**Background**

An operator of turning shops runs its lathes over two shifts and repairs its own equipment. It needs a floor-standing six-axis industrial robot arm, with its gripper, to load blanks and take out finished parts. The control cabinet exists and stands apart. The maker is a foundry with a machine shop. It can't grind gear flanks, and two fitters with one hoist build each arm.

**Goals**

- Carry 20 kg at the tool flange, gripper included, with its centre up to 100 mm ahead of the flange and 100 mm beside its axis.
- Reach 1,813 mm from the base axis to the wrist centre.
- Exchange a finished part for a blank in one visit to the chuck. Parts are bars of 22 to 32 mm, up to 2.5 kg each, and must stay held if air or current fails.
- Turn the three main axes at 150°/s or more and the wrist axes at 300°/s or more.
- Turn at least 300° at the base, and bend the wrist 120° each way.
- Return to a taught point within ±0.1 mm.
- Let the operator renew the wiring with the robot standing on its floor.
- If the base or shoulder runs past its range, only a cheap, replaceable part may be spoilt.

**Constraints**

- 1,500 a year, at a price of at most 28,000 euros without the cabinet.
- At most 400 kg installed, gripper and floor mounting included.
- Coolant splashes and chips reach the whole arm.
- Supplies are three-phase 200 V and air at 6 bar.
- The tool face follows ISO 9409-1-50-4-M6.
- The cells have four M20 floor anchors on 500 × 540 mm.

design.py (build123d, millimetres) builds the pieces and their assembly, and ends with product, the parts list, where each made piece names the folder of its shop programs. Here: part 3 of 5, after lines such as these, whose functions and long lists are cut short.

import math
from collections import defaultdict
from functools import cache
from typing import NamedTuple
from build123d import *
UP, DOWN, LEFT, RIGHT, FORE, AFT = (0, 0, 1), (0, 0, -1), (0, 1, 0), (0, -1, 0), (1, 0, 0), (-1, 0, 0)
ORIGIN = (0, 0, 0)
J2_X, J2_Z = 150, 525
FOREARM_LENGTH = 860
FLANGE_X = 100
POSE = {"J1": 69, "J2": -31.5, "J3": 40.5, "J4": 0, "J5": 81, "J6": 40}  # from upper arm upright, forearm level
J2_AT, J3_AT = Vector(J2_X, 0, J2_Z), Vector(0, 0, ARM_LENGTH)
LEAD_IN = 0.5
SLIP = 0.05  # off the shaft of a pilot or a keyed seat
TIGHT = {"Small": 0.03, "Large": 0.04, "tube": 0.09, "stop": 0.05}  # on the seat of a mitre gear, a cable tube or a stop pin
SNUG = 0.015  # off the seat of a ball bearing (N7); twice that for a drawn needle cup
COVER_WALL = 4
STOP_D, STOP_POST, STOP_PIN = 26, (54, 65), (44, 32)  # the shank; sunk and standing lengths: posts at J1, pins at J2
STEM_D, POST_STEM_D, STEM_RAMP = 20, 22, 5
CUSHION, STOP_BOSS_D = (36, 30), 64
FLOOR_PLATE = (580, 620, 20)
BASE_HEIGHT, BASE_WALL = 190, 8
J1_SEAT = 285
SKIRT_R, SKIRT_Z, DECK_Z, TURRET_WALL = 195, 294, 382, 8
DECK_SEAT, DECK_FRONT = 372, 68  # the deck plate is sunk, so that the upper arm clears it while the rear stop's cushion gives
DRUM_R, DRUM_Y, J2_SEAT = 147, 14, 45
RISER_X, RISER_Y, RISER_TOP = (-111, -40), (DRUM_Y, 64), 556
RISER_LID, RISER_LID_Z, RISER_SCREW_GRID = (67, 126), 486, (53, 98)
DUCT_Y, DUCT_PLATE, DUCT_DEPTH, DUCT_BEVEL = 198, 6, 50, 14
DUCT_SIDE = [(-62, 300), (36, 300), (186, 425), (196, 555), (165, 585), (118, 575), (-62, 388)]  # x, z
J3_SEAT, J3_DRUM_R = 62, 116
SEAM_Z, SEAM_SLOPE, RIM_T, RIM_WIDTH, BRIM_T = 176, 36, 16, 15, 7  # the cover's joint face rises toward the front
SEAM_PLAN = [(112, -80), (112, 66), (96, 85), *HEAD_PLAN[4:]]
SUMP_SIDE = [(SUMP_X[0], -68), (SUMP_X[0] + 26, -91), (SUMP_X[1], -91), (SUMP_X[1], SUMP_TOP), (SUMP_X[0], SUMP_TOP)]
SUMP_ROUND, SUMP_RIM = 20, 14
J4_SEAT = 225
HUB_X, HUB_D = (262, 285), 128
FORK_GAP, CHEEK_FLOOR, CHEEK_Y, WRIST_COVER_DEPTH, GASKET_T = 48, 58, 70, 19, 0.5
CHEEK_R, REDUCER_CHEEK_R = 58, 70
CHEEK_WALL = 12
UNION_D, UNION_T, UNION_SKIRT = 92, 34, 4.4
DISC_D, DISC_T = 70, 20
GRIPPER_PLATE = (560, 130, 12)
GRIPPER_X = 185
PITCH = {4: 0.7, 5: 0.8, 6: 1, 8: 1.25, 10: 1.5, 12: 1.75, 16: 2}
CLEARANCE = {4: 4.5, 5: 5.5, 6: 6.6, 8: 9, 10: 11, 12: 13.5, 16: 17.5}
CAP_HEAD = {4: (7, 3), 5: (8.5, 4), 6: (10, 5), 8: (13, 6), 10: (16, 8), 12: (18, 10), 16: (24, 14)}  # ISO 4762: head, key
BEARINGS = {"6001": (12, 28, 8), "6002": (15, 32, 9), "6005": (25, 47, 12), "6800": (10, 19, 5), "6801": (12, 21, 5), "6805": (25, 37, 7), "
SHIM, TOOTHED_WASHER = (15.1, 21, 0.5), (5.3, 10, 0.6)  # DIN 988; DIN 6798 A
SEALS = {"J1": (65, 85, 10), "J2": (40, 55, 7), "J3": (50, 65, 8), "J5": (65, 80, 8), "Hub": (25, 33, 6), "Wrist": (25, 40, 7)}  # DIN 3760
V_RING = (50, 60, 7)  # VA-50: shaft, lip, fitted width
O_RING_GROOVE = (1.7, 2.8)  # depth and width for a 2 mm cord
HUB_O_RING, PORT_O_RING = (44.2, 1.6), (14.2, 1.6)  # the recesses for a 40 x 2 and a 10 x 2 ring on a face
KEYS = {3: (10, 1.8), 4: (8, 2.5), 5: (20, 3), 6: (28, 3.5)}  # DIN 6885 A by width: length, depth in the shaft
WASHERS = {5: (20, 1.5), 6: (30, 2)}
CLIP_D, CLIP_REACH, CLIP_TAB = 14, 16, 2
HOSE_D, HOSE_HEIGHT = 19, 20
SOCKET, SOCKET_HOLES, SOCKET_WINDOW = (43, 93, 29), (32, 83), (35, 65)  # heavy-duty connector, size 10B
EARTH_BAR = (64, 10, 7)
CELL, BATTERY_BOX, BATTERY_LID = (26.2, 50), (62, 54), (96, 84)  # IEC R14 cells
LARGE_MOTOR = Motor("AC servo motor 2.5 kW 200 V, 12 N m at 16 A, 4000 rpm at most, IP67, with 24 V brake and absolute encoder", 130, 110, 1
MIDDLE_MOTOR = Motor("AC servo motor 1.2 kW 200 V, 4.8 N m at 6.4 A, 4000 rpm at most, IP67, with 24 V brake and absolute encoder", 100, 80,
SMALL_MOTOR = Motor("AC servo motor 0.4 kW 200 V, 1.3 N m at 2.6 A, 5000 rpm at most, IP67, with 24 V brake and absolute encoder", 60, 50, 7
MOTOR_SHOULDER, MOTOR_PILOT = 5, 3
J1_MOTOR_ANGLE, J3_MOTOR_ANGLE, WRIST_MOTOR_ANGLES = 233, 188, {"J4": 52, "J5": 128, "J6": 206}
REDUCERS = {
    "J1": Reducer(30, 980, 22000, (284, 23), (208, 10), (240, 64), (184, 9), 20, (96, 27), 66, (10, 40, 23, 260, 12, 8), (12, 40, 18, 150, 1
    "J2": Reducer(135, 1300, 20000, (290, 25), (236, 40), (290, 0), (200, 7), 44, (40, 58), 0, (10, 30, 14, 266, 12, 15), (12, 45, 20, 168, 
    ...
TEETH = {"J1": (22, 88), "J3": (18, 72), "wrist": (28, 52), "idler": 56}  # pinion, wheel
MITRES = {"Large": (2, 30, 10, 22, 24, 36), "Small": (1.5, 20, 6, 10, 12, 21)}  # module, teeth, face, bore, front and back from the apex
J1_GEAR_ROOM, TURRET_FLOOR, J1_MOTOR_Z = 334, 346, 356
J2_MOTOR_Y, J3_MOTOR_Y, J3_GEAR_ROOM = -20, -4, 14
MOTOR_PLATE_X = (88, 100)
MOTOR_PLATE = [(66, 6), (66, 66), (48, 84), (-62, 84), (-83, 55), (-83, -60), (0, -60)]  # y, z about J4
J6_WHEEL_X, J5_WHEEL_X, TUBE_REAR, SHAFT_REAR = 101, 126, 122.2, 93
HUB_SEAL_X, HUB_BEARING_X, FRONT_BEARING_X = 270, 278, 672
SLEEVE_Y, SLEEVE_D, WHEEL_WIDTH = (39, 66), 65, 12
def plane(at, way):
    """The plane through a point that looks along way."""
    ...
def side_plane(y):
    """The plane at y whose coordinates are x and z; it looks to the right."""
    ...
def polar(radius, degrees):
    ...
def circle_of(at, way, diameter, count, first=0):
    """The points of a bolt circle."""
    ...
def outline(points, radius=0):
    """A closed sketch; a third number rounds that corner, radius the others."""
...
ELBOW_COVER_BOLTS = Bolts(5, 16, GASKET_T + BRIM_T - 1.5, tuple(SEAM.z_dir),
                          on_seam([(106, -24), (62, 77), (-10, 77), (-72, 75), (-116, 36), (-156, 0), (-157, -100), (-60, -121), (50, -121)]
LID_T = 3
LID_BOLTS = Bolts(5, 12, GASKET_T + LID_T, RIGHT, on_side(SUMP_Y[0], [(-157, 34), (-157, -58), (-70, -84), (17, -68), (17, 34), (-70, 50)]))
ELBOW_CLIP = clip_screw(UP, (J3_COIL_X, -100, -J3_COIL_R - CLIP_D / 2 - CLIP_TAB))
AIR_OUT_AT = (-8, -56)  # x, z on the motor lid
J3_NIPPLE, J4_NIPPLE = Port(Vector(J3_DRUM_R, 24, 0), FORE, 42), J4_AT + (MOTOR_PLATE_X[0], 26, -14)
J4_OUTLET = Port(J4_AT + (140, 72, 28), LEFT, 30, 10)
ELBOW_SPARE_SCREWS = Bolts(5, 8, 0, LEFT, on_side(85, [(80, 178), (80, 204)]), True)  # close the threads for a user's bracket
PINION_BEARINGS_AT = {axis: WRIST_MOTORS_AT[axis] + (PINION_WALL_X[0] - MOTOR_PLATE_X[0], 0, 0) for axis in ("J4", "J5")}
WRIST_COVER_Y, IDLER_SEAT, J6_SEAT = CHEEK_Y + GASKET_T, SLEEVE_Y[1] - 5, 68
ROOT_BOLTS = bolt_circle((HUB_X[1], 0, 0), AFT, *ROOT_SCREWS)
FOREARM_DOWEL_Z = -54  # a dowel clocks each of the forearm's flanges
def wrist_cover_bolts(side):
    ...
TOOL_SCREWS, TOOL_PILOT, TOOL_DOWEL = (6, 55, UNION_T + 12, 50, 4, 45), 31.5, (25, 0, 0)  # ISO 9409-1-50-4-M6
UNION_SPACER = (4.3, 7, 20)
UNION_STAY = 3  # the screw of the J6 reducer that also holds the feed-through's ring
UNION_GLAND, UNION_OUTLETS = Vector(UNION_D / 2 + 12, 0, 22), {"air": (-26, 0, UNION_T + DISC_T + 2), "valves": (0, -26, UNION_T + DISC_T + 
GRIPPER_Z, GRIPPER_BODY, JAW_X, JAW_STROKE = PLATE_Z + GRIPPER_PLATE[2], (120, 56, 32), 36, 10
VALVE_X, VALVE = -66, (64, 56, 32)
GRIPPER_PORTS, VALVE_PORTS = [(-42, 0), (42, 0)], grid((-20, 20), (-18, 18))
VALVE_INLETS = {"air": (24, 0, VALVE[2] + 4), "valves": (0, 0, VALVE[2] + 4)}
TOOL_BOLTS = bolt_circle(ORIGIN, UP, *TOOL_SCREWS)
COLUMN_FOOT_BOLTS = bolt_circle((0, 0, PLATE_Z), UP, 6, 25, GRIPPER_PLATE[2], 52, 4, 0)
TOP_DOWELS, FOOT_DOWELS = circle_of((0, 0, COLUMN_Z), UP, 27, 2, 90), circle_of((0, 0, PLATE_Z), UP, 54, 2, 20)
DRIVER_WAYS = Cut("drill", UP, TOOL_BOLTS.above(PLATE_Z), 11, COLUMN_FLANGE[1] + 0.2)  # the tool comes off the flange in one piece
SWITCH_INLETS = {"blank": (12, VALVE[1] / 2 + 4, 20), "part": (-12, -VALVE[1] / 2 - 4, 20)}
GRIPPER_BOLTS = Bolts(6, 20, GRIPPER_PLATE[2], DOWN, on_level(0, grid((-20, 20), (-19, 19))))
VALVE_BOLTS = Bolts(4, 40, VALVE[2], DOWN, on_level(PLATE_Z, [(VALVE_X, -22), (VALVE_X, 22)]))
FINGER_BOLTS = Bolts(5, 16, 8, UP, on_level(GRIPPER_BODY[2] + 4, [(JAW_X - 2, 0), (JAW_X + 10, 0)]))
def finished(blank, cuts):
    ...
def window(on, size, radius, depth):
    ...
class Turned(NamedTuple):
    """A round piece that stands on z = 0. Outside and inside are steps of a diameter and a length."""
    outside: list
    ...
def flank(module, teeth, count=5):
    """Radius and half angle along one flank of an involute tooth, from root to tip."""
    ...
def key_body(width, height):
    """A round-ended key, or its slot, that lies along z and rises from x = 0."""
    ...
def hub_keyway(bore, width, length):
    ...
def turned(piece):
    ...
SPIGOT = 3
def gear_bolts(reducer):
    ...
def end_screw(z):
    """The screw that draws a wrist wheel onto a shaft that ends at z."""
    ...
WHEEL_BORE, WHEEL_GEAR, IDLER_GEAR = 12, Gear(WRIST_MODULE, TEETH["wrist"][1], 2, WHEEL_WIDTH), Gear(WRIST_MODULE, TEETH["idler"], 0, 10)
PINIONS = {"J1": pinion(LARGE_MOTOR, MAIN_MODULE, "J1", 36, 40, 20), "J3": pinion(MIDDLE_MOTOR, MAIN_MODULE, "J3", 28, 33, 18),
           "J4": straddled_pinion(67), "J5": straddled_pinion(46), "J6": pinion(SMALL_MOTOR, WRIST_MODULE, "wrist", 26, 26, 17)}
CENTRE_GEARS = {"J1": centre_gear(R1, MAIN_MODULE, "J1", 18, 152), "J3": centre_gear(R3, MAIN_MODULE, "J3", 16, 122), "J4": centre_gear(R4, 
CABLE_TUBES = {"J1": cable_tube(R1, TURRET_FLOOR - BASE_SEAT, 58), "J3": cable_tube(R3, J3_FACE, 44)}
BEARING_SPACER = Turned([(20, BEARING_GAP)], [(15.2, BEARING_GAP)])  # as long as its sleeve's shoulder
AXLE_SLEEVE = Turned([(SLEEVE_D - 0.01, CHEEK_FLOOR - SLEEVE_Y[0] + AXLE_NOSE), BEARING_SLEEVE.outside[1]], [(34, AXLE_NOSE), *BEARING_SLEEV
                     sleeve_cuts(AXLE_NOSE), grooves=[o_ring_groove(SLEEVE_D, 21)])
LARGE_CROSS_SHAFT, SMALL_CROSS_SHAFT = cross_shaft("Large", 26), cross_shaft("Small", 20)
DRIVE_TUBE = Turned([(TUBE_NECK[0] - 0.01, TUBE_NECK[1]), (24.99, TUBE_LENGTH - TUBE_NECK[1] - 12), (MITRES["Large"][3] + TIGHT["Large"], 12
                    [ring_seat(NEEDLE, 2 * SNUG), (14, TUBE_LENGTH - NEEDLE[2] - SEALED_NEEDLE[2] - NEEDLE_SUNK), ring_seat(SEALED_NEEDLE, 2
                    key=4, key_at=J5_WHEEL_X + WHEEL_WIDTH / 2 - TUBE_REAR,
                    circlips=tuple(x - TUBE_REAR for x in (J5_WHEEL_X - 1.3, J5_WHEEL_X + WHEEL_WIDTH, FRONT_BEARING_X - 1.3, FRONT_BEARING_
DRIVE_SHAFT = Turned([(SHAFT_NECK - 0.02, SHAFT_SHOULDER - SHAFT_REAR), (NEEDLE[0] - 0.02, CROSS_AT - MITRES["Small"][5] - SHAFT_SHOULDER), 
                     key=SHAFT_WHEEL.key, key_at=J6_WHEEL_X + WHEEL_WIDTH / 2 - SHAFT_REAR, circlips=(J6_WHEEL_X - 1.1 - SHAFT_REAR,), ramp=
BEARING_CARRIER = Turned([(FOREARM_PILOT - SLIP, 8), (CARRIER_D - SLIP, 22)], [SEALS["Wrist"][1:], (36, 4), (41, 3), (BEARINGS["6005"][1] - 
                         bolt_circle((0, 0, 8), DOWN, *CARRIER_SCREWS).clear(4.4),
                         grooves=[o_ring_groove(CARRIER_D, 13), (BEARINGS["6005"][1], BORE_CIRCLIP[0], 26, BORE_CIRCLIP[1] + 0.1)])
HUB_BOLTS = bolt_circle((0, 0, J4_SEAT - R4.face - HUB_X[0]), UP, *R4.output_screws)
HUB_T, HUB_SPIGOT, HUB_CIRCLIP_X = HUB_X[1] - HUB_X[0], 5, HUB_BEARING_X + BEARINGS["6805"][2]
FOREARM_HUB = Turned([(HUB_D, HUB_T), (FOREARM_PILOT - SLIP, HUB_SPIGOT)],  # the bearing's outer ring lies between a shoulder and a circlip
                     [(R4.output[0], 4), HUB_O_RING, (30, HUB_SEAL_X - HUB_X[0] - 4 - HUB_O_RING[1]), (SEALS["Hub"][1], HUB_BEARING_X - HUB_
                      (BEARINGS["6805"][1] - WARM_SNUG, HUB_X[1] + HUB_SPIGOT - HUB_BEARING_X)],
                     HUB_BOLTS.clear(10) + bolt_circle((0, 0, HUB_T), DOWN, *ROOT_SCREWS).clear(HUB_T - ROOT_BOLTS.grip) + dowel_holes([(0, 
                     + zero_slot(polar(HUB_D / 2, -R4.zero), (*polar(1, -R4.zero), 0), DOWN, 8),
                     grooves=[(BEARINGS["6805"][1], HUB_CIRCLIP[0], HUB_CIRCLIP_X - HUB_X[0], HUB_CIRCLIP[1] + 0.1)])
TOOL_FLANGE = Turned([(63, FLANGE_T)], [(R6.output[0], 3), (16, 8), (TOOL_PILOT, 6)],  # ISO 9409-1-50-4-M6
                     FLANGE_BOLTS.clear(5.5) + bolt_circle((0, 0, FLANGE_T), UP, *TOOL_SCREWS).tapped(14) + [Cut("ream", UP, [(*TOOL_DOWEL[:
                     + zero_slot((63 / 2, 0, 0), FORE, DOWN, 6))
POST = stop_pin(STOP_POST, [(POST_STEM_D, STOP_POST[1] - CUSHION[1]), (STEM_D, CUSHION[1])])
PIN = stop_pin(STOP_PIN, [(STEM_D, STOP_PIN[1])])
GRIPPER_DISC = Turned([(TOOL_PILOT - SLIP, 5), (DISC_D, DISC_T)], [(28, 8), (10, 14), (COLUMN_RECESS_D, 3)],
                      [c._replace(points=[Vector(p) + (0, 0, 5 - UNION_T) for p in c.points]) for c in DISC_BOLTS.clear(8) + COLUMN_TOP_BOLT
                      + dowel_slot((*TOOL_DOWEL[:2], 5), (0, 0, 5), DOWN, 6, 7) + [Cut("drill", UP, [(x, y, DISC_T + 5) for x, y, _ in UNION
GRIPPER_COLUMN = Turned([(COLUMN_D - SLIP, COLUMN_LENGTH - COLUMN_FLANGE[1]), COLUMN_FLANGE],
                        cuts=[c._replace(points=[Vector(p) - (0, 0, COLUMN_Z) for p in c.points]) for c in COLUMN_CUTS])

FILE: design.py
def make_large_cross_shaft():
    return turned(LARGE_CROSS_SHAFT)


def make_small_cross_shaft():
    return turned(SMALL_CROSS_SHAFT)


def make_drive_tube():
    return turned(DRIVE_TUBE)


def make_drive_shaft():
    return turned(DRIVE_SHAFT)


def make_bearing_carrier():
    return turned(BEARING_CARRIER)


def make_forearm_hub():
    return turned(FOREARM_HUB)


def make_tool_flange():
    return turned(TOOL_FLANGE)


def make_gripper_disc():
    return turned(GRIPPER_DISC)


def make_gripper_column():
    return turned(GRIPPER_COLUMN)


def make_stop_post():
    return turned(POST)


def make_stop_pin():
    return turned(PIN)


def make_stop_cushion():
    return make_ring(STEM_D, *CUSHION)


def make_bearing_spacer():
    return turned(BEARING_SPACER)


def make_axle_sleeve():
    return turned(AXLE_SLEEVE)


# ================================================================ Milled pieces

MOTOR_PLATE_PLANE = plane(J4_AT + (MOTOR_PLATE_X[0], 0, 0), FORE)
MOTOR_PLATE_T = MOTOR_PLATE_X[1] - MOTOR_PLATE_X[0]
MOTOR_PLATE_CUTS = ([Cut("seat", AFT, list(WRIST_MOTORS_AT.values()), SMALL_MOTOR.pilot, MOTOR_PLATE_T + 0.2)] + WRIST_MOTOR_BOLTS.tapped(MOTOR_PLATE_T)
                    + MOTOR_PLATE_BOLTS.clear() + hole_and_slot(DOWELS_AT, FORE) + [Cut("tap", AFT, [J4_NIPPLE], 6, MOTOR_PLATE_T + 2)]
                    + bores(J4_AT + (MOTOR_PLATE_X[1], 0, 0), FORE, ("seat", BEARINGS["6800"][1] - SNUG, MOTOR_PLATE_X[1] - SHAFT_REAR), ("room", 16.5, 9)))


def make_motor_plate():
    with BuildPart() as plate:
        with BuildSketch(MOTOR_PLATE_PLANE):
            Polygon(*MOTOR_PLATE, align=None)
        extrude(amount=MOTOR_PLATE_T)
        machine(MOTOR_PLATE_CUTS)
    return plate.part


# A toothed 120 degree vee centres a bar of 20 to 36 along the tool's axis. Each gripper is rated for a workpiece of 3 kg.
FINGER_Z, FINGER_HEIGHT = FINGER_BOLTS.points[0][2], 40
FINGER_FOOT = [(16, -12.5), (54, -12.5), (54, 12.5), (16, 12.5)]
FINGER_BLADE_X = 29
VEE_DEPTH, VEE_SLOPE = 5.3, math.tan(math.radians(30))
VEE_X = FINGER_FOOT[0][0] + VEE_DEPTH
SERRATION_DEPTH, SERRATION_ZS = 1, [FINGER_Z + FINGER_HEIGHT - 3 * k for k in range(1, 11)]


def make_finger():
    with BuildPart() as finger:
        with BuildSketch(Plane.XY.offset(FINGER_Z)):
            Polygon(*FINGER_FOOT, align=None)
        extrude(amount=FINGER_HEIGHT)
        with Locations((FINGER_BLADE_X, 0, FINGER_Z + FINGER_BOLTS.grip)):
            Box(40, 40, FINGER_HEIGHT, align=(Align.MIN, Align.CENTER, Align.MIN), mode=Mode.SUBTRACT)
        reach = (VEE_DEPTH + 2) / VEE_SLOPE
        with BuildSketch(Plane.XY.offset(FINGER_Z)):
            Polygon((VEE_X, 0), (VEE_X - reach * VEE_SLOPE, reach), (VEE_X - reach * VEE_SLOPE, -reach), align=None)
        extrude(amount=FINGER_HEIGHT, mode=Mode.SUBTRACT)
        half = 1.1 * SERRATION_DEPTH / math.sqrt(1 - VEE_SLOPE ** 2)
        for z, side in grid(SERRATION_ZS, (-1, 1)):
            groove = Plane.XZ * outline([(VEE_X + SERRATION_DEPTH, z), (VEE_X - SERRATION_DEPTH / 10, z + half), (VEE_X - SERRATION_DEPTH / 10, z - half)])
            add(Solid.extrude(groove, Vector(-VEE_SLOPE, side, 0) * reach), mode=Mode.SUBTRACT)
        machine(FINGER_BOLTS.clear())
    return finger.part


# ================================================================ Plates

class Plate(NamedTuple):
    face: Face
    thickness: float
    taps: list = []  # size, pitch, spots
    reams: list = []  # size, spots


def flat(points, axes="XY"):
    return [tuple(getattr(Vector(p), a) for a in axes) for p in points]


def in_seam(points):
    return flat(SEAM.to_local_coords(Vector(p)) for p in points)


def punch(spots, diameter):
    """Round holes in the sketch that is being drawn."""
    add([Pos(*at) * Face(Wire.make_circle(diameter / 2)) for at in spots], mode=Mode.SUBTRACT)


def plate_of(plate):
    with BuildPart() as part:
        extrude(plate.face, plate.thickness, UP)
        for size, *_, spots in plate.taps + plate.reams:
            with Locations(*on_level(plate.thickness, spots)):
                Hole(size / 2)
    return part.part


def floor_plate():
    width, length, thickness = FLOOR_PLATE
    with BuildSketch() as sketch:
        RectangleRounded(width, length, 20)
        with GridLocations(width - 80, length - 80, 2, 2):
            Circle(11, mode=Mode.SUBTRACT)  # for M20 floor anchors
    return Plate(sketch.face(), thickness, [(16, PITCH[16], flat(FOOT_BOLTS.points))])


def connector_plate():
    with BuildSketch() as sketch:
        with Locations((0, PANEL_Z)):
            RectangleRounded(*PANEL, 8)
        with Locations(*SOCKETS_AT):
            RectangleRounded(*SOCKET_WINDOW, 2, mode=Mode.SUBTRACT)
        with Locations(BATTERY_AT):
            RectangleRounded(BATTERY_BOX[0] + 1, BATTERY_BOX[0] + 1, 4, mode=Mode.SUBTRACT)
        punch(flat(PANEL_BOLTS.points, "XZ"), CLEARANCE[5])
    return Plate(sketch.face(), PANEL_T, [(4, PITCH[4], flat(SOCKET_BOLTS.points + BATTERY_BOLTS.points, "XZ")), (10, 1, [AIR_AT])])


def side_plate():
    with BuildSketch() as sketch:
        with Locations(SIDE_PLATE_AT):
            RectangleRounded(*SIDE_PLATE, 8)
        punch(flat(SIDE_BOLTS.points, "YZ"), CLEARANCE[5])
    return Plate(sketch.face(), PANEL_T)


def deck_plate():
    (x, y), rear, side = flat(DECK_HOLDER.points)[0], RISER_X[0] - 2, RISER_Y[1] + 2
    with BuildSketch() as sketch:
        Circle(SKIRT_R)
        add(outline([(x - 6, 100), (-64, 100), (-64, y - 18), (x + 14, y + 18, 10), (x - 20, y + 12, 10)]))  # ear for the hose holder
        with Locations((-1, DUCT_Y - 21)):
            Rectangle(126, 40)
        add(outline([(DECK_FRONT, side), (DECK_FRONT, 240), (-220, 240), (-220, -40), (-151, 13), (rear, 13), (rear, side, 4)]), mode=Mode.INTERSECT)
        punch(flat(DECK_BOLTS.points + POST_BOLT.points), CLEARANCE[5])
        punch(flat([TURRET_NIPPLES[0].at]), GROMMETS["Deck plug"][0])
    return Plate(sketch.face(), DECK_T)


def riser_lid():
    spots = flat(RISER_BOLTS.points, "XZ")
    with BuildSketch() as sketch:
        with Locations((RISER_CAP_AT[0], RISER_LID_Z)):
            RectangleRounded(*RISER_LID, 6)
        punch(spots, CLEARANCE[5])
    return Plate(sketch.face(), RISER_BOLTS.grip)


DUCT_CLIP = clip_screw(LEFT, (76, DUCT_Y + DUCT_PLATE, 424))._replace(length=8)


def duct_plate():
    with BuildSketch() as sketch:
        add(outline(DUCT_SIDE, COVER_WALL + 3))
        punch([DUCT_HOLE], DUCT_HOLE_D + 6)
        punch([(J2_X, J2_Z)], CROSSING_D)
        punch(flat(DUCT_PLATE_BOLTS.points, "XZ"), CLEARANCE[8])
    return Plate(sketch.face(), DUCT_PLATE, [(5, PITCH[5], flat(DUCT_COVER_BOLTS.points + DUCT_CLIP.points, "XZ"))])


def motor_lid():
    with BuildSketch() as sketch:
        add(outline(SUMP_SIDE, SUMP_ROUND))
        punch(flat(LID_BOLTS.points, "XZ"), CLEARANCE[5])
    return Plate(sketch.face(), LID_T, [(10, 1, [AIR_OUT_AT])])


def gasket(side):
    far = REDUCER_CHEEK_R if side > 0 else CHEEK_R
    with BuildSketch() as sketch:
        add(belt_shape(CHEEK_R, far))
        add(belt_shape(CHEEK_R, far, CHEEK_WALL), mode=Mode.SUBTRACT)
        punch(flat(wrist_cover_bolts(side).points, "XZ"), CLEARANCE[4])
    return Plate(sketch.face(), GASKET_T)


def rim_gasket(rim, width, spots):
    with BuildSketch() as sketch:
        add(rim)
        add(Face(rim.outer_wire().offset_2d(-width)), mode=Mode.SUBTRACT)
        punch(spots, CLEARANCE[5])
    return Plate(sketch.face(), GASKET_T)


def lid_gasket():
    return rim_gasket(outline(SUMP_SIDE, SUMP_ROUND), SUMP_RIM, flat(LID_BOLTS.points, "XZ"))


def elbow_gasket():
    return rim_gasket(outline(in_seam(on_seam(SEAM_PLAN)), 18), RIM_WIDTH, in_seam(ELBOW_COVER_BOLTS.points))


def gripper_plate():
    length, width, thickness = GRIPPER_PLATE
    with BuildSketch() as sketch:
        Rectangle(length, width)
        chamfer(sketch.vertices(), 30)
        punch(flat(COLUMN_FOOT_BOLTS.points), CLEARANCE[6])
        punch(flat(DRIVER_WAYS.points), DRIVER_WAYS.d)
        for x in (-GRIPPER_X, GRIPPER_X):
            punch([(x, 0)], 12)  # for the lead of the jaw switch
            punch([(x + u, v) for u, v in flat(GRIPPER_BOLTS.points)], CLEARANCE[6])
            punch([(x + u, v) for u, v in GRIPPER_PORTS], 18)
    return Plate(sketch.face(), thickness, [(4, PITCH[4], flat(VALVE_BOLTS.points))], [(5, flat(FOOT_DOWELS))])


def make_floor_plate():
    return plate_of(floor_plate())


def make_connector_plate():
    return plate_of(connector_plate())


def make_side_plate():
    return plate_of(side_plate())


def make_deck_plate():
    return plate_of(deck_plate())


def make_riser_lid():
    return plate_of(riser_lid())


def make_duct_plate():
    return plate_of(duct_plate())


def make_motor_lid():
    return plate_of(motor_lid())


def make_gripper_plate():
    return plate_of(gripper_plate())


def make_lid_gasket():
    return plate_of(lid_gasket())


def make_elbow_gasket():
    return plate_of(elbow_gasket())


def make_left_gasket():
    return plate_of(gasket(1))


def make_right_gasket():
    return plate_of(gasket(-1))


# ================================================================ Bought parts

def hexagon(at, way, across, length):
    return slab(plane(at, way), outline([polar(across / math.sqrt(3), 60 * k) for k in range(6)]), length)


def make_screw(size, length, button=False):
    r, (head, key), tip = size / 2, CAP_HEAD[size], PITCH[size] / 2
    height = 0.55 * size if button else size
    crown = [(0.95 * size, 0), (0.95 * size, 0.4), (0.75 * size, 0.7 * height), (0.45 * size, height)] if button else [(head / 2, 0), (head / 2, 0.9 * height), (0.45 * head, height)]
    with BuildPart() as screw:
        add(revolved([(0, -length), (r - tip, -length), (r, tip - length), (r, 0), *crown, (0, height)]))
        add(hexagon((0, 0, height), DOWN, key - button, 0.55 * height), mode=Mode.SUBTRACT)
    return screw.part


def make_ring(inside, outside, length):
    with BuildPart() as ring:
        with BuildSketch():
            Circle(outside / 2)
            Circle(inside / 2, mode=Mode.SUBTRACT)
        extrude(amount=length)
    return ring.part


def make_inner_ring(name):
    bore, outside, width = BEARINGS[name]
    return make_ring(bore, bore + 0.32 * (outside - bore), width)


def make_outer_ring(name):
    bore, outside, width = BEARINGS[name]
    shield, race = (bore + 0.32 * (outside - bore)) / 2 + 0.05, (outside - 0.3 * (outside - bore)) / 2
    return revolved([(shield, 0.3), (race, 0.3), (race, 0), (outside / 2, 0), (outside / 2, width), (race, width), (race, width - 0.3), (shield, width - 0.3)])


def make_seal(name):
    r, outer, w = SEALS[name][0] / 2, SEALS[name][1] / 2, SEALS[name][2]
    return revolved([(r + 1.5, 0), (outer, 0), (outer, w), (outer - 1.5, w), (outer - 1.5, 2), (r + 2.5, 2), (r + 2.5, 0.95 * w), (r + 1.5, 0.95 * w), (r, 0.72 * w), (r + 1.5, 2)])


def make_o_ring(seat):
    return Solid.make_torus(seat / 2 - O_RING_GROOVE[0] + 1, 1)


def make_face_o_ring(bore):
    return Solid.make_torus(bore / 2 + 1, 1)


def make_v_ring():  # its bore is drawn 3 % under its shaft, and its lip 0.2 into the face that it runs on
    r, lip, width = 0.97 * V_RING[0] / 2, V_RING[1] / 2, V_RING[2]
    return revolved([(r, 0), (r + 4, 0), (r + 5, 3.5), (r + 2, 3.5), (lip + 0.5, width - 0.6), (lip, width + 0.2), (r, 3.5)])


def make_grommet(hole, wall):
    r, lip = hole / 2, hole / 2 + (3 if hole > 10 else 1)
    return revolved([(0, -2), (lip, -2), (lip, 0), (r, 0), (r, wall), (r + 3, wall), (r + 2, wall + 2), (0, wall + 2)])


def make_lock_nut():  # DIN 439 M10x1
    with BuildPart() as nut:
        add(hexagon(ORIGIN, UP, 17, 5))
        Hole(5)
    return nut.part


def make_circlip(groove, thickness, rim):
    with BuildPart() as clip:
        add(make_ring(*sorted((groove, rim)), thickness))
        Box(rim, 1.5, 4, align=(Align.MAX, Align.CENTER, Align.CENTER), mode=Mode.SUBTRACT)
    return clip.part


def make_key(width):
    return key_body(width, width)


def make_dowel(diameter, length):
    return turned(Turned([(diameter, length)]))


def make_eye_bolt():  # DIN 580 M12
    with BuildPart() as bolt:
        add(revolved([(0, -20), (5, -20), (6, -19), (6, 0), (15, 0), (15, 4.5), (4, 10), (0, 10)]))
        with Locations(Location((0, 0, 27.5), (90, 0, 0))):
            Torus(21, 6)
    return bolt.part


def make_grease_nipple():  # DIN 71412 A M6
    with BuildPart() as nipple:
        add(revolved([(0, -5), (3, -5), (3, 3), (2.2, 5), (3.2, 7.5), (2, 10), (0, 10)]))
        add(hexagon(ORIGIN, UP, 7, 3))
    return nipple.part


def make_screw_plug():  # DIN 908 M10x1
    with BuildPart() as plug:
        add(revolved([(0, -8), (5, -8), (5, 0), (7, 0), (7, 3), (0, 3)]))
        add(hexagon((0, 0, 3), DOWN, 5, 5), mode=Mode.SUBTRACT)
    return plug.part


def make_air_fitting(thread, tube):
    with BuildPart() as fitting:
        add(revolved([(1.2, -4), (thread / 2, -4), (thread / 2, 0), (tube / 2 + 2, 0), (tube / 2 + 2, 19), (tube / 2 + 3, 19), (tube / 2 + 3, 22), (tube / 2, 22), (tube / 2, 8), (1.2, 8)]))
        add(hexagon(ORIGIN, UP, tube + 5, 7) - rod(ORIGIN, UP, tube, 7))
    return fitting.part


def make_air_port():
    with BuildPart() as port:
        add([make_air_fitting(10, 10), Pos(0, 0, -16) * make_ring(4, 8.6, 12), Pos(0, 0, -11) * make_ring(4, 10, 7)])
    return port.part


def make_buffer():
    return revolved([(0, -10), (4, -10), (4, 0), (27, 0), (27, 3), (25, 3), (24, 16, 5), (0, 16)])


def make_cable_clip():
    middle = CLIP_D / 2 + CLIP_TAB
    with BuildPart() as clip:
        with BuildSketch(Plane.XZ):
            with Locations((CLIP_REACH, middle)):
                Circle(middle - 0.1)
            with Locations((CLIP_REACH, 2 * middle)):
                Rectangle(5, 3)  # the latch of the lid
            with Locations((-6, 0)):
                Rectangle(CLIP_REACH + 6, CLIP_TAB, align=Align.MIN)
            with Locations((CLIP_REACH, middle)):
                Circle(CLIP_D / 2 + 0.1, mode=Mode.SUBTRACT)
        extrude(amount=6, both=True)
        add(rod(ORIGIN, UP, 5.3, CLIP_TAB), mode=Mode.SUBTRACT)
    return clip.part


def make_hose_holder():
    with BuildPart() as holder:
        with BuildSketch(Plane.XZ):
            Rectangle(20, HOSE_HEIGHT, align=(Align.CENTER, Align.MIN))
            with Locations((0, HOSE_HEIGHT)):
                Circle(HOSE_D / 2 + 5)
                RectangleRounded(44, 9, 3)  # hinge and catch of the lid
                Circle(HOSE_D / 2, mode=Mode.SUBTRACT)
        extrude(amount=10, both=True)
        machine([Cut("drill", UP, [(0, 0, 40)], 10, 35), Cut("drill", UP, [(0, 0, 5)], 5.3, 5)])
    return holder.part


POST_TOP, POST_FOOT = holder_screw(UP, (0, 0, HOSE_POST)), POST_BOLT._replace(points=[ORIGIN])


def make_hose_post():
    with BuildPart() as post:
        add(hexagon(ORIGIN, UP, 13, HOSE_POST))
        machine(POST_TOP.tapped() + POST_FOOT.tapped())
    return post.part


FRAME_EARTH = (0, 29, -20)  # the screw terminal of the frame's earth contact, which makes first and breaks last; to 6 mm2


def make_connector_socket(earthed=False):
    width, length, height = SOCKET
    with BuildPart() as socket:
        add(window(Plane.XY, (width, length), 4, 4))
        add(window(Plane.XY, (width - 1, 73), 4, height))
        add(window(Plane.XY, [v - 1 for v in SOCKET_WINDOW], 2, -14))
        if earthed:
            add(window(Plane(FRAME_EARTH), (12, 6), 1, 8))
        with Locations((0, 0, height - 9)), GridLocations(width + 1, 44, 2, 2):  # locking levers
            Box(3, 12, 16)
        with GridLocations(*SOCKET_HOLES, 2, 2):
            Hole(CLEARANCE[4] / 2)
    return socket.part


def make_connector_hood():
    with BuildPart() as hood:
        add(window(Plane.XY.offset(SOCKET[2]), (SOCKET[0], 73), 6, 62))
        chamfer(hood.faces().sort_by(Axis.Z)[-1].edges(), 4)
        add(hexagon((0, -12, SOCKET[2] + 62), UP, 30, 8))
        add(revolved([(0, 0), (14, 0), (14, 20, 5), (8, 20), (8, 12), (0, 12)], Plane((0, -12, SOCKET[2] + 70))))  # M25 gland
    return hood.part


def make_earth_bar():
    with BuildPart() as bar:
        Box(*EARTH_BAR, align=(Align.CENTER, Align.CENTER, Align.MIN))
        Hole(CLEARANCE[5] / 2)
    return bar.part


CELL_SPOTS = grid((-14, 14), (-14, 14))


def make_battery_box():
    with BuildPart() as box:
        add(window(Plane.XY, BATTERY_LID, 10, 3))
        add(window(Plane.XY, (BATTERY_BOX[0],) * 2, 4, -BATTERY_BOX[1]))
        machine([Cut("drill", UP, on_level(3, CELL_SPOTS), CELL[0] + 0.4, CELL[1]), Cut("drill", UP, on_level(3, [(-40, 0), (40, 0)]), CLEARANCE[4], 3)])
    return box.part


def make_battery_lid():
    with BuildPart() as lid:
        add(window(Plane.XY.offset(3), BATTERY_LID, 10, 5))
        chamfer(lid.faces().sort_by(Axis.Z)[-1].edges(), 2)
        machine([Cut("drill", UP, on_level(8, [(-40, 0), (40, 0)]), CLEARANCE[4], 5)])
    return lid.part


def make_cell():
    return revolved([(0, 0), (CELL[0] / 2, 0), (CELL[0] / 2, CELL[1] - 1.5), (3.5, CELL[1] - 1.5), (3.5, CELL[1]), (0, CELL[1])])


def motor_levels(motor):
    """Where the flange, the stator, the brake and the encoder end."""
    return [-sum(motor.lengths[:k]) for k in (1, 2, 3, 4)]


def motor_section(motor, top, length, shrink=1):
    with BuildSketch(mode=Mode.PRIVATE) as sketch:
        Rectangle(motor.square * shrink, motor.square * shrink)
        Rectangle(0.86 * motor.pcd * shrink, 0.86 * motor.pcd * shrink, rotation=45, mode=Mode.INTERSECT)
    return slab(Plane.XY.offset(top), sketch.sketch.face(), -length)


def motor_socket(motor, power):
    """The mouth of the power or encoder socket, and the way out of it."""
    _, stator, brake, end = motor_levels(motor)
    if not motor.sockets:
        return Vector(-6, 10 if power else -10, end - 4), Vector(DOWN)
    reach, z = (18, stator - 13) if power else (13, (brake + end) / 2)
    return Vector(motor.square / 2 + 16, reach * motor.sockets, z), Vector(0, motor.sockets, 0)


def socket_body(motor, power):
    mouth, out = motor_socket(motor, power)
    if not motor.sockets:
        return [rod(mouth, -out, 14 if power else 10, 5)]
    size = 26 if power else 16
    return [rod(mouth, -out, size - 2, 18), window(plane((mouth.X + size / 2, 0, mouth.Z), AFT), (size, size), 3, mouth.X + size / 2 - 0.35 * motor.square)]


def make_motor_stator(motor):
    flange, stator, _, _ = motor_levels(motor)
    hole = {130: 9, 100: 6.6, 60: 5.5}[motor.square]
    with BuildPart() as case:
        add(window(Plane.XY, (motor.square,) * 2, motor.square / 12, flange))
        add(motor_section(motor, flange, flange - stator, 0.99))
        add(rod(ORIGIN, UP, motor.pilot - SLIP, MOTOR_PILOT))
        machine([Cut("drill", UP, circle_of(ORIGIN, UP, motor.pcd, 4, 45), hole, -flange), Cut("drill", UP, [(0, 0, MOTOR_PILOT)], motor.shaft[0] + 6.1, 200),
                 Cut("drill", UP, [(0, 0, flange - 4)], motor.square / 2 + 1, flange - stator - 8)])
    return case.part


def pinion_screw(axis, motor):
    grip = MOTOR_SHOULDER + PINIONS[axis].length + WASHERS[motor.end_screw][1] - motor.shaft[1]
    return Bolts(motor.end_screw, {"J1": 16, "J3": 12, "J6": 12}[axis], grip, UP, [(0, 0, motor.shaft[1])])


def shaft_thread(motor):
    return Bolts(motor.end_screw, 14, 0, UP, [(0, 0, motor.shaft[1])])

def motor_key_place(motor):
    return Pos(motor.shaft[0] / 2 - KEYS[motor.key][1], 0, (MOTOR_SHOULDER + motor.shaft[1]) / 2)


def make_motor_rotor(motor):
    flange, stator, brake, _ = motor_levels(motor)
    with BuildPart() as rotor:
        add(rod(ORIGIN, UP, motor.shaft[0] - 0.02, motor.shaft[1]))
        add(rod((0, 0, MOTOR_SHOULDER), DOWN, motor.shaft[0] + 6, MOTOR_SHOULDER - brake - 1))
        add(rod((0, 0, flange - 4.2), DOWN, motor.square / 2, flange - stator - 8.4))
        add(motor_key_place(motor) * key_body(motor.key, motor.key), mode=Mode.SUBTRACT)
        machine(shaft_thread(motor).tapped())
    return rotor.part


def make_motor_brake(motor):
    _, stator, brake, _ = motor_levels(motor)
    with BuildPart() as case:
        add(motor_section(motor, stator, stator - brake))
        add(rod((0, 0, stator), DOWN, motor.shaft[0] + 6.1, stator - brake), mode=Mode.SUBTRACT)
        if motor.sockets:
            add(socket_body(motor, True))
    return case.part


def make_motor_encoder(motor):
    _, _, brake, end = motor_levels(motor)
    with BuildPart() as cap:
        add(motor_section(motor, brake, brake - end, 0.8))
        chamfer(cap.faces().sort_by(Axis.Z)[0].edges(), 3)
        add(socket_body(motor, False) + ([] if motor.sockets else socket_body(motor, True)))
    return cap.part


OUTPUT_SUNK = 5  # the output flange reaches into the case, where the lip seal runs on it


def carrier_radius(reducer):
    return min(reducer.output[0] - 4, min(reducer.pilot[0], reducer.nose[0]) - 18) / 2


def main_bearing(reducer):
    """The section of the reducer's two angular-contact bearings, and where each starts."""
    size = round(reducer.flange[0] / 24)
    return size, (reducer.face + reducer.output[1] + OUTPUT_SUNK + 2, reducer.pilot[1] - size - 2)


def output_face(reducer):
    return on_output(reducer, (0, 0, reducer.face), DOWN)


def make_main_bearing(reducer):
    size, r = main_bearing(reducer)[0], carrier_radius(reducer)
    return make_ring(2 * r - size, 2 * r + size, size)


def make_reducer_case(reducer):
    (d, t), (pilot, back), (nose, front) = reducer.flange, reducer.pilot, reducer.nose
    size, _, grip, circle, count, first = reducer.case_screws
    spots = circle_of(ORIGIN, UP, circle, count, first)
    bolts = Bolts(size, 0, grip, DOWN, spots) if back else Bolts(size, 0, grip, UP, [p - (0, 0, t) for p in spots])
    with BuildPart() as case:
        add(rod(ORIGIN, DOWN, d, t))
        chamfer(case.edges(), 1)
        if back:
            add(rod(ORIGIN, UP, pilot - SLIP, back))
        if front:
            add(rod((0, 0, -t), DOWN, nose - SLIP, front))
        (seat, z), (depth, width) = reducer.o_ring, O_RING_GROOVE
        add(Pos(0, 0, z - width / 2) * make_ring(seat - 2 * depth, seat + 1, width), mode=Mode.SUBTRACT)
        add(rod((0, 0, back), DOWN, 2 * carrier_radius(reducer) + 0.1, 200), mode=Mode.SUBTRACT)
        add(rod((0, 0, -t - front), UP, reducer.output[0] + 0.1, OUTPUT_SUNK), mode=Mode.SUBTRACT)
        add([Pos(0, 0, z) * make_main_bearing(reducer) for z in main_bearing(reducer)[1]], mode=Mode.SUBTRACT)
        machine(bolts.clear(t - grip))
        if reducer.zero is not None:
            out = (*polar(1, reducer.zero), 0)
            machine(zero_slot(Vector(out) * nose / 2 - (0, 0, t + front), out, DOWN, 20))
    return case.part


def make_reducer_carrier(reducer):
    r, (size, starts) = carrier_radius(reducer), main_bearing(reducer)
    with BuildPart() as carrier:
        add(rod((0, 0, reducer.face), UP, reducer.output[0] - SLIP, reducer.output[1] + OUTPUT_SUNK - 0.5))
        chamfer(carrier.edges(), LEAD_IN)
        add(rod((0, 0, reducer.face), UP, 2 * r, reducer.tail - reducer.face))
        add([Pos(0, 0, z - 0.05) * make_ring(2 * r - size - 0.1, 2 * r + size, size + 0.1) for z in starts], mode=Mode.SUBTRACT)
        add([rod((0, 0, reducer.face + 24), UP, reducer.shaft[0] + over, length) for over, length in ((0.1, 200), (4.2, 3.4))], mode=Mode.SUBTRACT)
        if reducer.bore:
            machine(bores((0, 0, reducer.face), DOWN, ("room", reducer.bore + 7, 3), ("seat", reducer.bore, 30)))
        bolts, pins, grease = output_face(reducer)
        machine(bolts.tapped())
        if pins:
            machine([Cut("ream", DOWN, pins, 6, 6)])
        if grease:
            machine([Cut("drill", DOWN, grease, GREASE_WAY, reducer.tail - reducer.face)])
    return carrier.part


def input_bolts(axis):
    reducer = REDUCERS[axis]
    return bolt_circle((0, 0, reducer.shaft[1]), UP, *reducer.gear_screws) if reducer.bore else end_screw(WHEEL_WIDTH - 0.2)


def make_reducer_input(axis):
    reducer = REDUCERS[axis]
    (d, top), start = reducer.shaft, reducer.face + 24.2
    with BuildPart() as shaft:
        add([rod((0, 0, start), UP, d, top - start), rod((0, 0, start), UP, d + 4, 3)])
        if reducer.bore:
            machine(bores((0, 0, top), UP, ("seat", reducer.bore + 6, SPIGOT + 0.5), ("room", reducer.bore + 2, 200)) + input_bolts(axis).tapped())
        elif axis == "J2":
            bore, depth = LARGE_MOTOR.shaft
            add([rod((0, 0, top), DOWN, bore, depth), Pos(0, 0, top - depth) * hub_keyway(bore, LARGE_MOTOR.key, depth)], mode=Mode.SUBTRACT)
        elif axis == "J5":
            add(rod(ORIGIN, UP, WHEEL_BORE - 0.02, WHEEL_WIDTH - 0.2))
            add(Pos(WHEEL_BORE / 2 - KEYS[4][1], 0, WHEEL_WIDTH / 2 - 0.2) * key_body(4, 4), mode=Mode.SUBTRACT)
            machine(input_bolts(axis).tapped())
        else:
            add(rod((0, 0, top), UP, MITRES["Small"][3] + TIGHT["Small"], J6_SEAT - top - MITRES["Small"][4]))
    return shaft.part


def make_mitre_gear(size):
    """The apex is the origin, and a tooth points along x."""
    module, teeth, face, bore, front, back = MITRES[size]
    radius, slant = module * teeth / 2, math.sqrt(0.5)
    cone, toe, root = radius / slant, 1 - face * slant / radius, 1.25 * module * slant
    side = [polar(r, half) for r, half in flank(module, teeth / slant, 4)]
    side = [(u - cone, v) for u, v in [(side[0][0] - 0.4, side[0][1])] + side]
    heel = Plane((radius, 0, radius), x_dir=(1, 0, -1), z_dir=(1, 0, 1))
    corners = [heel.from_local_coords(p) for p in side + [(u, -v) for u, v in reversed(side)]]
    tooth = Solid.make_loft([Wire.make_polygon([p * k for p in corners]) for k in (toe + 0.02, 0.985)], ruled=True)
    with BuildPart() as gear:
        add(revolved([(bore / 2, front), (front * (radius - root) / (radius + root), front), (radius - root, radius + root), (radius - root - 2, radius + root + 2),
                      (bore / 2 + 5, radius + root + 2), (bore / 2 + 5, back), (bore / 2, back)]))
        add([Rot(0, 0, 360 * k / teeth) * tooth for k in range(teeth)])
    return gear.part


def jaw_block(length, play=0):
    top = GRIPPER_BODY[2]
    half = [(14 + play, top - 12 - play), (14 + play, top - 5 + play), (10 + play, top - 5 + play), (10 + play, top + 4)]
    return slab(Plane.YZ.offset(54), outline(half + [(-y, z) for y, z in reversed(half)]), -length)


GRIPPER_AIR, VALVE_AIR = Bolts(5, 4, 0, DOWN, on_level(0, GRIPPER_PORTS)), Bolts(5, 4, 0, UP, on_level(VALVE[2], VALVE_PORTS))


def make_gripper_body():
    with BuildPart() as body:
        add(window(Plane.XY, GRIPPER_BODY[:2], 3, GRIPPER_BODY[2]))
        add([Rot(0, 0, turn) * jaw_block(28 + JAW_STROKE, 0.05) for turn in (0, 180)], mode=Mode.SUBTRACT)
        machine(GRIPPER_BOLTS.tapped() + GRIPPER_AIR.tapped())
    return body.part


def make_gripper_jaw():
    return finished(jaw_block(28), FINGER_BOLTS.tapped())


def make_union_rotor():  # ISO 9409-1-50-4-M6 at both ends
    with BuildPart() as rotor:
        add([rod(ORIGIN, UP, 63, UNION_T), rod(ORIGIN, DOWN, TOOL_PILOT - SLIP, 5), rod((0, 0, 12), UP, 64, 8)])
        add([rod(at, DOWN, 10, DISC_T + 3) for at in UNION_OUTLETS.values()])
        machine(TOOL_BOLTS.clear() + bores((0, 0, UNION_T), UP, ("seat", TOOL_PILOT, 6)) + [Cut("ream", DOWN, [TOOL_DOWEL], 6, 7), Cut("ream", UP, [(*TOOL_DOWEL[:2], UNION_T)], 6, 7)])
    return rotor.part


STAY_AT = circle_of(ORIGIN, UP, *R6.case_screws[3:])[UNION_STAY]
STAY_BOLT = Bolts(4, 40, R6.case_screws[2] + UNION_SPACER[2] + 5, UP, [STAY_AT + (0, 0, J6_SEAT - FLANGE_X)])


def make_union_ring():
    r, top = UNION_D / 2, UNION_T - 1
    with BuildPart() as ring:
        add(revolved([(32.5, -UNION_SKIRT), (r - 1, -UNION_SKIRT), (r, 1 - UNION_SKIRT), (r, top - 1), (r - 1, top), (31.55, top), (31.55, 20.05), (32.05, 20.05), (32.05, 11.95),
                      (31.55, 11.95), (31.55, 1), (32.5, 1)]))
        add(rod(UNION_GLAND, AFT, 20, 16))
        machine([Cut("drill", UP, [STAY_AT + (0, 0, top)], d, top + UNION_SKIRT - web) for d, web in ((7.4, 5), (CLEARANCE[4], 0))])
    return ring.part


def make_valve_block():
    with BuildPart() as valve:
        add(window(Plane.XY, VALVE[:2], 3, VALVE[2]))
        add([rod(at, DOWN, 10, 4) for at in VALVE_INLETS.values()] + [rod(at, (0, -at[1], 0), 8, 4) for at in SWITCH_INLETS.values()])
        machine(VALVE_AIR.tapped() + [Cut("drill", UP, on_level(VALVE[2], [(0, y) for _, y, _ in VALVE_BOLTS.points]), CLEARANCE[4], VALVE[2])])
    return valve.part


# ================================================================ Places, bodies and order of assembly

BASE = Pos(0, 0, FLOOR_PLATE[2])
TURRET = BASE * Rot(0, 0, 90 + POSE["J1"])
UPPER = TURRET * Pos(J2_AT) * Rot(0, POSE["J2"], 0)
ELBOW = UPPER * Pos(J3_AT) * Rot(0, POSE["J3"], 0)
FOREARM = ELBOW * Pos(J4_AT) * Rot(POSE["J4"], 0, 0)
FORK = FOREARM * Pos(FOREARM_LENGTH, 0, 0)
HAND = FORK * Rot(0, POSE["J5"], 0)
FLANGE = HAND * Rot(POSE["J6"], 0, 0)
TOOL = FLANGE * plane((FLANGE_X, 0, 0), FORE).location

PLACES, BODIES, JOINS, JOINTS, COUPLES = defaultdict(list), defaultdict(list, base=[]), [], [], []
NAMED = {}  # the copies that drives, couples and harnesses refer to


def spot(frame, at, way):
    return frame * plane(at, way).location


def point(frame, at=ORIGIN):
    return list((frame * Pos(Vector(at))).position)


def heading(frame, way=UP):
    return list((frame * Pos(Vector(way).normalized())).position - frame.position)


def copy_of(piece, body, place, role=None):
    PLACES[piece].append(place)
    name = f"{piece}-{len(PLACES[piece])}"
    BODIES[body].append(name)
    NAMED[role or piece] = name
    return name


def put(copies, frame, way=UP, travel=60):
    return {"put": copies, "from": heading(frame, way), "travel": travel}


def fit(piece, body, place, way=UP, travel=60, role=None, pressed_on=None):
    """One copy, which comes from way in its own frame."""
    name = copy_of(piece, body, place, role)
    if pressed_on:
        JOINS.append([name, NAMED[pressed_on], "press"])
    return put([name], place, way, travel)


def screws(bolts, body, frame, travel=0):
    piece = f"{'Button screw' if bolts.button else 'Screw'} M{bolts.size}x{bolts.length}"
    return put([copy_of(piece, body, spot(frame, at, bolts.way)) for at in bolts.above(bolts.grip + bolts.washer)], frame, bolts.way, travel or bolts.length + 20)


def screws_on_washers(bolts, body, frame):
    washers = [copy_of(f"Hard washer M{bolts.size}", body, spot(frame, at, bolts.way)) for at in bolts.above(bolts.grip)]
    return [put(washers, frame, bolts.way, 100), screws(bolts, body, frame)]


def face_rings(name, cuts, body, frame):
    """O-rings, laid into their recesses."""
    return [fit(f"{name} O-ring", body, spot(frame, Vector(at) - Vector(cut.way) * cut.depth / 2, cut.way)) for cut in cuts for at in cut.points]


def along(step, frame, *moves):
    """The step, with a way in of several moves, given from the place outward."""
    return {"put": step["put"], "path": [[v * Vector(move).length for v in heading(frame, move)] for move in moves]}


def pocket_screws(bolts, pockets):
    """The wrist's flange screws are laid into their pockets from the side, and tightened with a long ball-ended bit."""
    return [along(screws(bolts._replace(points=[at]), "forearm", FOREARM), FOREARM, Vector(bolts.way) * (bolts.length + 1), Vector(pocket.way) * 60)
            for at, pocket in zip(bolts.points, pockets)]


def unit(name, steps, frame, way, travel):
    """A group that is built on the bench and then brought in."""
    return [{"group": name, "steps": steps}, put(["@" + name], frame, way, travel)]


def spindle(name, on, place, moves=None, **more):
    JOINTS.append({"name": name, "type": "hinge", "on": on, "moves": moves or name, "at": point(place), "axis": heading(place), **more})


def follows(follower, driver, ratio, wheels, **more):
    COUPLES.append({"follows": follower, "drive": driver, "ratio": ratio, "between": [NAMED[w] for w in wheels], **more})


def bearing(size, place, shaft, housing, way=UP, travel=40):
    """shaft and housing: the body, and the piece on which that ring is tight, if any."""
    rings = [copy_of(f"Bearing {size} {ring} ring", body, place) for ring, (body, _) in (("inner", shaft), ("outer", housing))]
    JOINS.extend([ring, NAMED[seat], "press"] for ring, (_, seat) in zip(rings, (shaft, housing)) if seat)
    return put(rings, place, way, travel)


def reducer_steps(axis, case_body, case, carrier_body, carrier, input_body, turn=0, mitre=None):
    reducer, inlet = REDUCERS[axis], case * Rot(0, 0, turn)
    parts = [copy_of(f"{axis} reducer case", case_body, case), copy_of(f"{axis} reducer carrier", carrier_body, carrier), copy_of(f"{axis} reducer input", input_body, inlet)]
    steps = []
    if mitre:  # the reducer's maker shrinks this gear onto the bare input shaft, and then builds the reducer round it
        geared = [{"put": [parts.pop()]}, fit("Small mitre gear", input_body, mitre, DOWN, 30, f"{input_body} mitre", f"{axis} reducer input")]
        steps.append({"group": f"{input_body} with gear", "steps": geared})
        parts.append(f"@{input_body} with gear")
    steps.append({"put": parts + [copy_of(f"{axis} main bearing", case_body, case * Pos(0, 0, z)) for z in main_bearing(reducer)[1]]})
    steps.append(fit(f"{axis} O-ring", case_body, case * Pos(0, 0, reducer.o_ring[1]), UP if reducer.pilot[1] else DOWN, 80))
    if axis in CABLE_TUBES:
        steps.append(fit(f"{axis} cable tube", carrier_body, carrier * Pos(0, 0, reducer.face), DOWN, 170, pressed_on=f"{axis} reducer carrier"))
    if axis in CENTRE_GEARS:
        gear = inlet * Pos(0, 0, reducer.shaft[1] - SPIGOT)
        steps += [fit(f"{axis} centre gear", input_body, gear), screws(gear_bolts(reducer), input_body, gear)]
    follows(input_body, axis, reducer.ratio, (f"{axis} reducer input", f"{axis} reducer carrier"), unit=True)
    return steps


def meshing(place, teeth, wheel, wheel_teeth):
    """place, turned so that its teeth fall into the gaps of a wheel on a parallel axis."""
    bearing_of = lambda a, b: math.degrees(math.atan2(*reversed(point(a.inverse() * b)[:2])))
    sense = round(Vector(heading(place)).dot(Vector(heading(wheel))))
    return place * Rot(0, 0, bearing_of(place, wheel) + (180 + sense * bearing_of(wheel, place) * wheel_teeth) / teeth)


MOTORS = {"J1": ("Large", LARGE_MOTOR, "turret", spot(TURRET, J1_MOTOR_AT, DOWN) * Rot(0, 0, 270 - J1_MOTOR_ANGLE)),
          "J2": ("Large", LARGE_MOTOR, "turret", spot(TURRET, J2_MOTOR_AT, LEFT) * Rot(0, 0, 90)),
          "J3": ("Middle", MIDDLE_MOTOR, "elbow", spot(ELBOW, J3_MOTOR_AT, LEFT)),
          **{axis: ("Small", SMALL_MOTOR, "elbow", spot(ELBOW, at, FORE)) for axis, at in WRIST_MOTORS_AT.items()}}


def motor_steps(axis, wheel=None, wheel_body=None, wheel_place=None, travel=220):
    size, motor, body, place = MOTORS[axis]
    rotor, shaft = f"{axis} rotor", place
    if wheel:
        small, large = TEETH.get(axis, TEETH["wrist"])
        shaft = meshing(place, small, wheel_place, large)
    parts = [copy_of(f"{size} motor {part}", body, place, f"{axis} {part}") for part in ("stator", "brake", "encoder")]
    steps = [{"put": parts + [copy_of(f"{size} motor rotor", rotor, shaft, rotor)]}, fit(f"Key {motor.key}", rotor, shaft * motor_key_place(motor), FORE, 20)]
    spindle(rotor, body, place)
    if wheel:
        steps.append(fit(f"{axis} pinion", rotor, shaft * Pos(0, 0, MOTOR_SHOULDER)))
        if axis not in PINION_BEARINGS_AT:
            steps += [fit(f"Washer M{motor.end_screw}", rotor, shaft * Pos(0, 0, MOTOR_SHOULDER + PINIONS[axis].length)), screws(pinion_screw(axis, motor), rotor, shaft)]
        follows(rotor, wheel_body, -round(Vector(heading(place)).dot(Vector(heading(wheel_place)))) * large / small, (f"{axis} pinion", wheel))
    return unit(f"{axis} motor", steps, place, DOWN, travel)


HOLDS = {}


def holders(bolts, body, frame, *laid):
    """Clips or hose holders under their screws; laid: the name of each hold and the way its cable runs."""
    steps = []
    for at, (name, way) in zip(bolts.points, laid):
        piece, loop = ("Hose holder", (0, 0, HOSE_HEIGHT)) if "hose" in name else ("Cable clip", (CLIP_REACH, 0, CLIP_D / 2 + CLIP_TAB))
        place = frame * Plane(at, x_dir=Vector(way).cross(Vector(bolts.way)), z_dir=bolts.way).location
        steps.append(fit(piece, body, place, travel=30))
        HOLDS[name] = {"by": NAMED[piece], "at": point(place, loop), "along": heading(place, LEFT)}
    return steps + [screws(bolts, body, frame)]


def stop_steps(casting, body, place, lengths, cushioned=True):
    piece = "Stop post" if lengths == STOP_POST else "Stop pin"
    steps = [fit(piece, body, place * Pos(0, 0, -lengths[0]), pressed_on=casting)]
    if cushioned:
        steps.append(fit("Stop cushion", body, place * Pos(0, 0, lengths[1] - CUSHION[1])))
        JOINS.append([NAMED["Stop cushion"], NAMED[piece], "glue"])
    return steps


def dowels(points, way, body, frame, pressed_in):
    return [fit("Dowel 5x16", body, spot(frame, Vector(at) - Vector(way) * 8, way), travel=30, pressed_on=pressed_in) for at in points]


def port_steps(nipples, plugs, body, frame, travel):
    return [fit(piece, body, spot(frame, port.at, port.way), travel=travel) for piece, ports in (("Grease nipple", nipples), ("Oil plug", plugs)) for port in ports]


EARTH_BAR_PLACE = spot(BASE, EARTH_SCREW.above(TOOTHED_WASHER[2])[0], DOWN)


def waist_steps():
    case = spot(TURRET, (0, 0, J1_SEAT), UP)
    steps = [fit("Turret", "turret", TURRET), *stop_steps("Turret", "turret", spot(TURRET, TURRET_STOP_AT, DOWN), STOP_POST, False),
             *[step for at in J2_STOPS_AT for step in stop_steps("Turret", "turret", spot(TURRET, at, LEFT), STOP_PIN)],
             fit("J1 seal", "turret", spot(TURRET, (0, 0, J1_GEAR_ROOM + SEALS["J1"][2]), DOWN), travel=80, pressed_on="Turret"),
             *unit("J1 reducer", reducer_steps("J1", "turret", case, "base", BASE * Pos(0, 0, J1_SEAT), "J1 gear"), case, DOWN, 100),
             screws(J1_CASE_BOLTS, "turret", TURRET),
             *unit("base casting", [fit("Base", "base", BASE), put([copy_of("Base plug", "base", BASE * Pos(at - (0, 0, BASE_WALL))) for at in BASE_FIXING.points], BASE),
                                    put([copy_of("Eye bolt", "base", BASE * Pos(at) * Rot(0, 0, 45 if at[0] * at[1] < 0 else -45)) for at in EYE_BOLTS.points], BASE),
                                    *stop_steps("Base", "base", spot(BASE, BASE_STOP_AT, UP), STOP_POST),
                                    *port_steps([], [J1_OUTLET], "base", BASE, 60), *face_rings("Port", port_seal(J1_GREASE, UP), "base", BASE)], BASE, DOWN, 100),
             screws(J1_OUTPUT_BOLTS, "base", BASE),
             fit("Toothed washer", "base", spot(BASE, EARTH_SCREW.points[0], DOWN)), fit("Earth bar", "base", EARTH_BAR_PLACE), screws(EARTH_SCREW, "base", BASE, 80),
             *holders(BASE_CLIPS, "base", BASE, ("base turret", FORE), ("base arm", FORE))]
    spindle("J1 gear", "turret", case)
    return [fit("Floor plate", "base", Location()), *unit("waist", steps, BASE, UP, 100),
            *[along(screws(FOOT_BOLTS._replace(points=[at]), "base", BASE), BASE, (0, 0, 50), (at[0], 0, 0)) for at in FOOT_BOLTS.points],
            *motor_steps("J1", "J1 centre gear", "J1 gear", case),
            *port_steps(TURRET_NIPPLES, [], "turret", TURRET, 300),
            *holders(TURRET_CLIPS, "turret", TURRET, ("deck", RIGHT), ("hood", RIGHT)),
            fit("Riser lid", "turret", TURRET * side_plane(RISER_Y[1] + RISER_BOLTS.grip).location, DOWN), screws(RISER_BOLTS, "turret", TURRET),
            fit("Buffer", "turret", TURRET * Pos(RISER_CAP_AT))]


def shoulder_steps():
    case = spot(TURRET, J2_AT + (0, J2_SEAT, 0), RIGHT)
    arm = [fit("Upper arm", "upper arm", UPPER), *port_steps([], ARM_OUTLETS, "upper arm", UPPER, 80), *face_rings("Port", port_seal(J2_GREASE + J3_GREASE, RIGHT), "upper arm", UPPER)]
    cover = [fit("Lower arm cover", "upper arm", UPPER), fit("J2 cable tube", "upper arm", spot(UPPER, (0, ARM_COVER_Y - CROSSING_SEAT, 0), LEFT), pressed_on="Lower arm cover"),
             fit("V-ring", "upper arm", spot(UPPER, (0, DUCT_Y - V_RING[2], 0), LEFT), pressed_on="J2 cable tube")]
    return [fit("J2 seal", "turret", spot(TURRET, J2_MOTOR_AT + (0, 7, 0), LEFT), DOWN, pressed_on="Turret"),
            *unit("J2 reducer", reducer_steps("J2", "turret", case, "upper arm", spot(UPPER, (0, J2_SEAT, 0), RIGHT), "J2 rotor", -90), case, DOWN, 200),
            screws(J2_CASE_BOLTS, "turret", TURRET), screws(J1_MOTOR_BOLTS, "turret", TURRET), *motor_steps("J2"), screws(J2_MOTOR_BOLTS, "turret", TURRET),
            *unit("arm with plugs", arm, UPPER, LEFT, 160), *screws_on_washers(J2_OUTPUT_BOLTS, "upper arm", UPPER),
            fit("Toothed washer", "upper arm", spot(UPPER, ARM_EARTH_SCREW.points[0], LEFT)), screws(ARM_EARTH_SCREW, "upper arm", UPPER),
            *holders(ARM_CLIPS, "upper arm", UPPER, ("upper arm", UP)),
            *unit("cover with tube", cover, UPPER, LEFT, 60), screws(LOWER_COVER_BOLTS, "upper arm", UPPER),
            fit("Duct plate", "turret", TURRET * side_plane(DUCT_Y + DUCT_PLATE).location, DOWN), screws(DUCT_PLATE_BOLTS, "turret", TURRET),
            *holders(DUCT_CLIP, "turret", TURRET, ("duct", (1, 0, 1)))]


J3_CASE, J4_CASE = spot(ELBOW, (0, J3_SEAT, 0), RIGHT), spot(ELBOW, J4_AT + (J4_SEAT, 0, 0), AFT)


def elbow_steps():
    hub = spot(FOREARM, (HUB_X[0], 0, 0), FORE)
    spindle("J3 gear", "elbow", J3_CASE)
    spindle("J4 gear", "elbow", J4_CASE)
    steps = [fit("Elbow housing", "elbow", ELBOW), fit("J3 seal", "elbow", spot(ELBOW, (0, J3_GEAR_ROOM - SEALS["J3"][2], 0), LEFT), travel=100, pressed_on="Elbow housing"),
             *unit("J3 reducer", reducer_steps("J3", "elbow", J3_CASE, "upper arm", spot(UPPER, J3_AT + (0, J3_SEAT, 0), RIGHT), "J3 gear"), J3_CASE, DOWN, 120),
             screws(J3_CASE_BOLTS, "elbow", ELBOW), *port_steps([J3_NIPPLE], [J4_OUTLET], "elbow", ELBOW, 220), screws(ELBOW_SPARE_SCREWS, "elbow", ELBOW),
             *[bearing("6801", spot(ELBOW, at, FORE), (f"{axis} rotor", None), ("elbow", "Elbow housing"), DOWN, 240) for axis, at in PINION_BEARINGS_AT.items()],
             *motor_steps("J3", "J3 centre gear", "J3 gear", J3_CASE, 260), screws(J3_MOTOR_BOLTS, "elbow", ELBOW),
             *holders(ELBOW_CLIP, "elbow", ELBOW, ("elbow", AFT)),
             *unit("J4 reducer", reducer_steps("J4", "elbow", J4_CASE, "forearm", spot(FOREARM, (J4_SEAT, 0, 0), AFT), "J4 gear"), J4_CASE, DOWN, 100),
             screws(J4_CASE_BOLTS, "elbow", ELBOW)]
    forearm = [fit("Forearm hub", "forearm", hub), fit("Hub seal", "forearm", spot(FOREARM, (HUB_SEAL_X + SEALS["Hub"][2], 0, 0), AFT), DOWN, pressed_on="Forearm hub"),
               bearing("6805", spot(FOREARM, (HUB_BEARING_X, 0, 0), FORE), ("J5 tube", None), ("forearm", "Forearm hub")), fit("Hub circlip", "forearm", on_axis(HUB_CIRCLIP_X)),
               *dowels([(HUB_X[1], 0, FOREARM_DOWEL_Z)], FORE, "forearm", FOREARM, "Forearm hub"),
               fit("Forearm", "forearm", FOREARM, FORE), screws(ROOT_BOLTS, "forearm", FOREARM),
               fit("Hub O-ring", "forearm", on_axis(J4_SEAT - R4.face + HUB_O_RING[1] / 2), DOWN)]
    return [*unit("elbow unit", steps, ELBOW, RIGHT, 60), *screws_on_washers(J3_OUTPUT_BOLTS, "upper arm", UPPER),
            *unit("forearm with hub", forearm, FOREARM, FORE, 60), screws(HUB_BOLTS, "forearm", hub, 440)]  # a long driver reaches these down the forearm's bore


def on_axis(x):
    return spot(FOREARM, (x, 0, 0), FORE)


def wheel_steps(body, shaft):
    """Wheel, washer and end screw on a shaft in a cheek; z of shaft is the distance from the wrist's middle."""
    end = SLEEVE_Y[1] + WHEEL_WIDTH
    return [fit("Wrist wheel", body, shaft * Pos(0, 0, SLEEVE_Y[1]), role=f"{body} wheel"), fit("Washer M5", body, shaft * Pos(0, 0, end)), screws(end_screw(end - 0.2), body, shaft)]


def wheel_key(body, shaft):
    return fit("Key 4", body, shaft * Pos(WHEEL_BORE / 2 - KEYS[4][1], 0, SLEEVE_Y[1] + WHEEL_WIDTH / 2 - 0.2), FORE, 50)
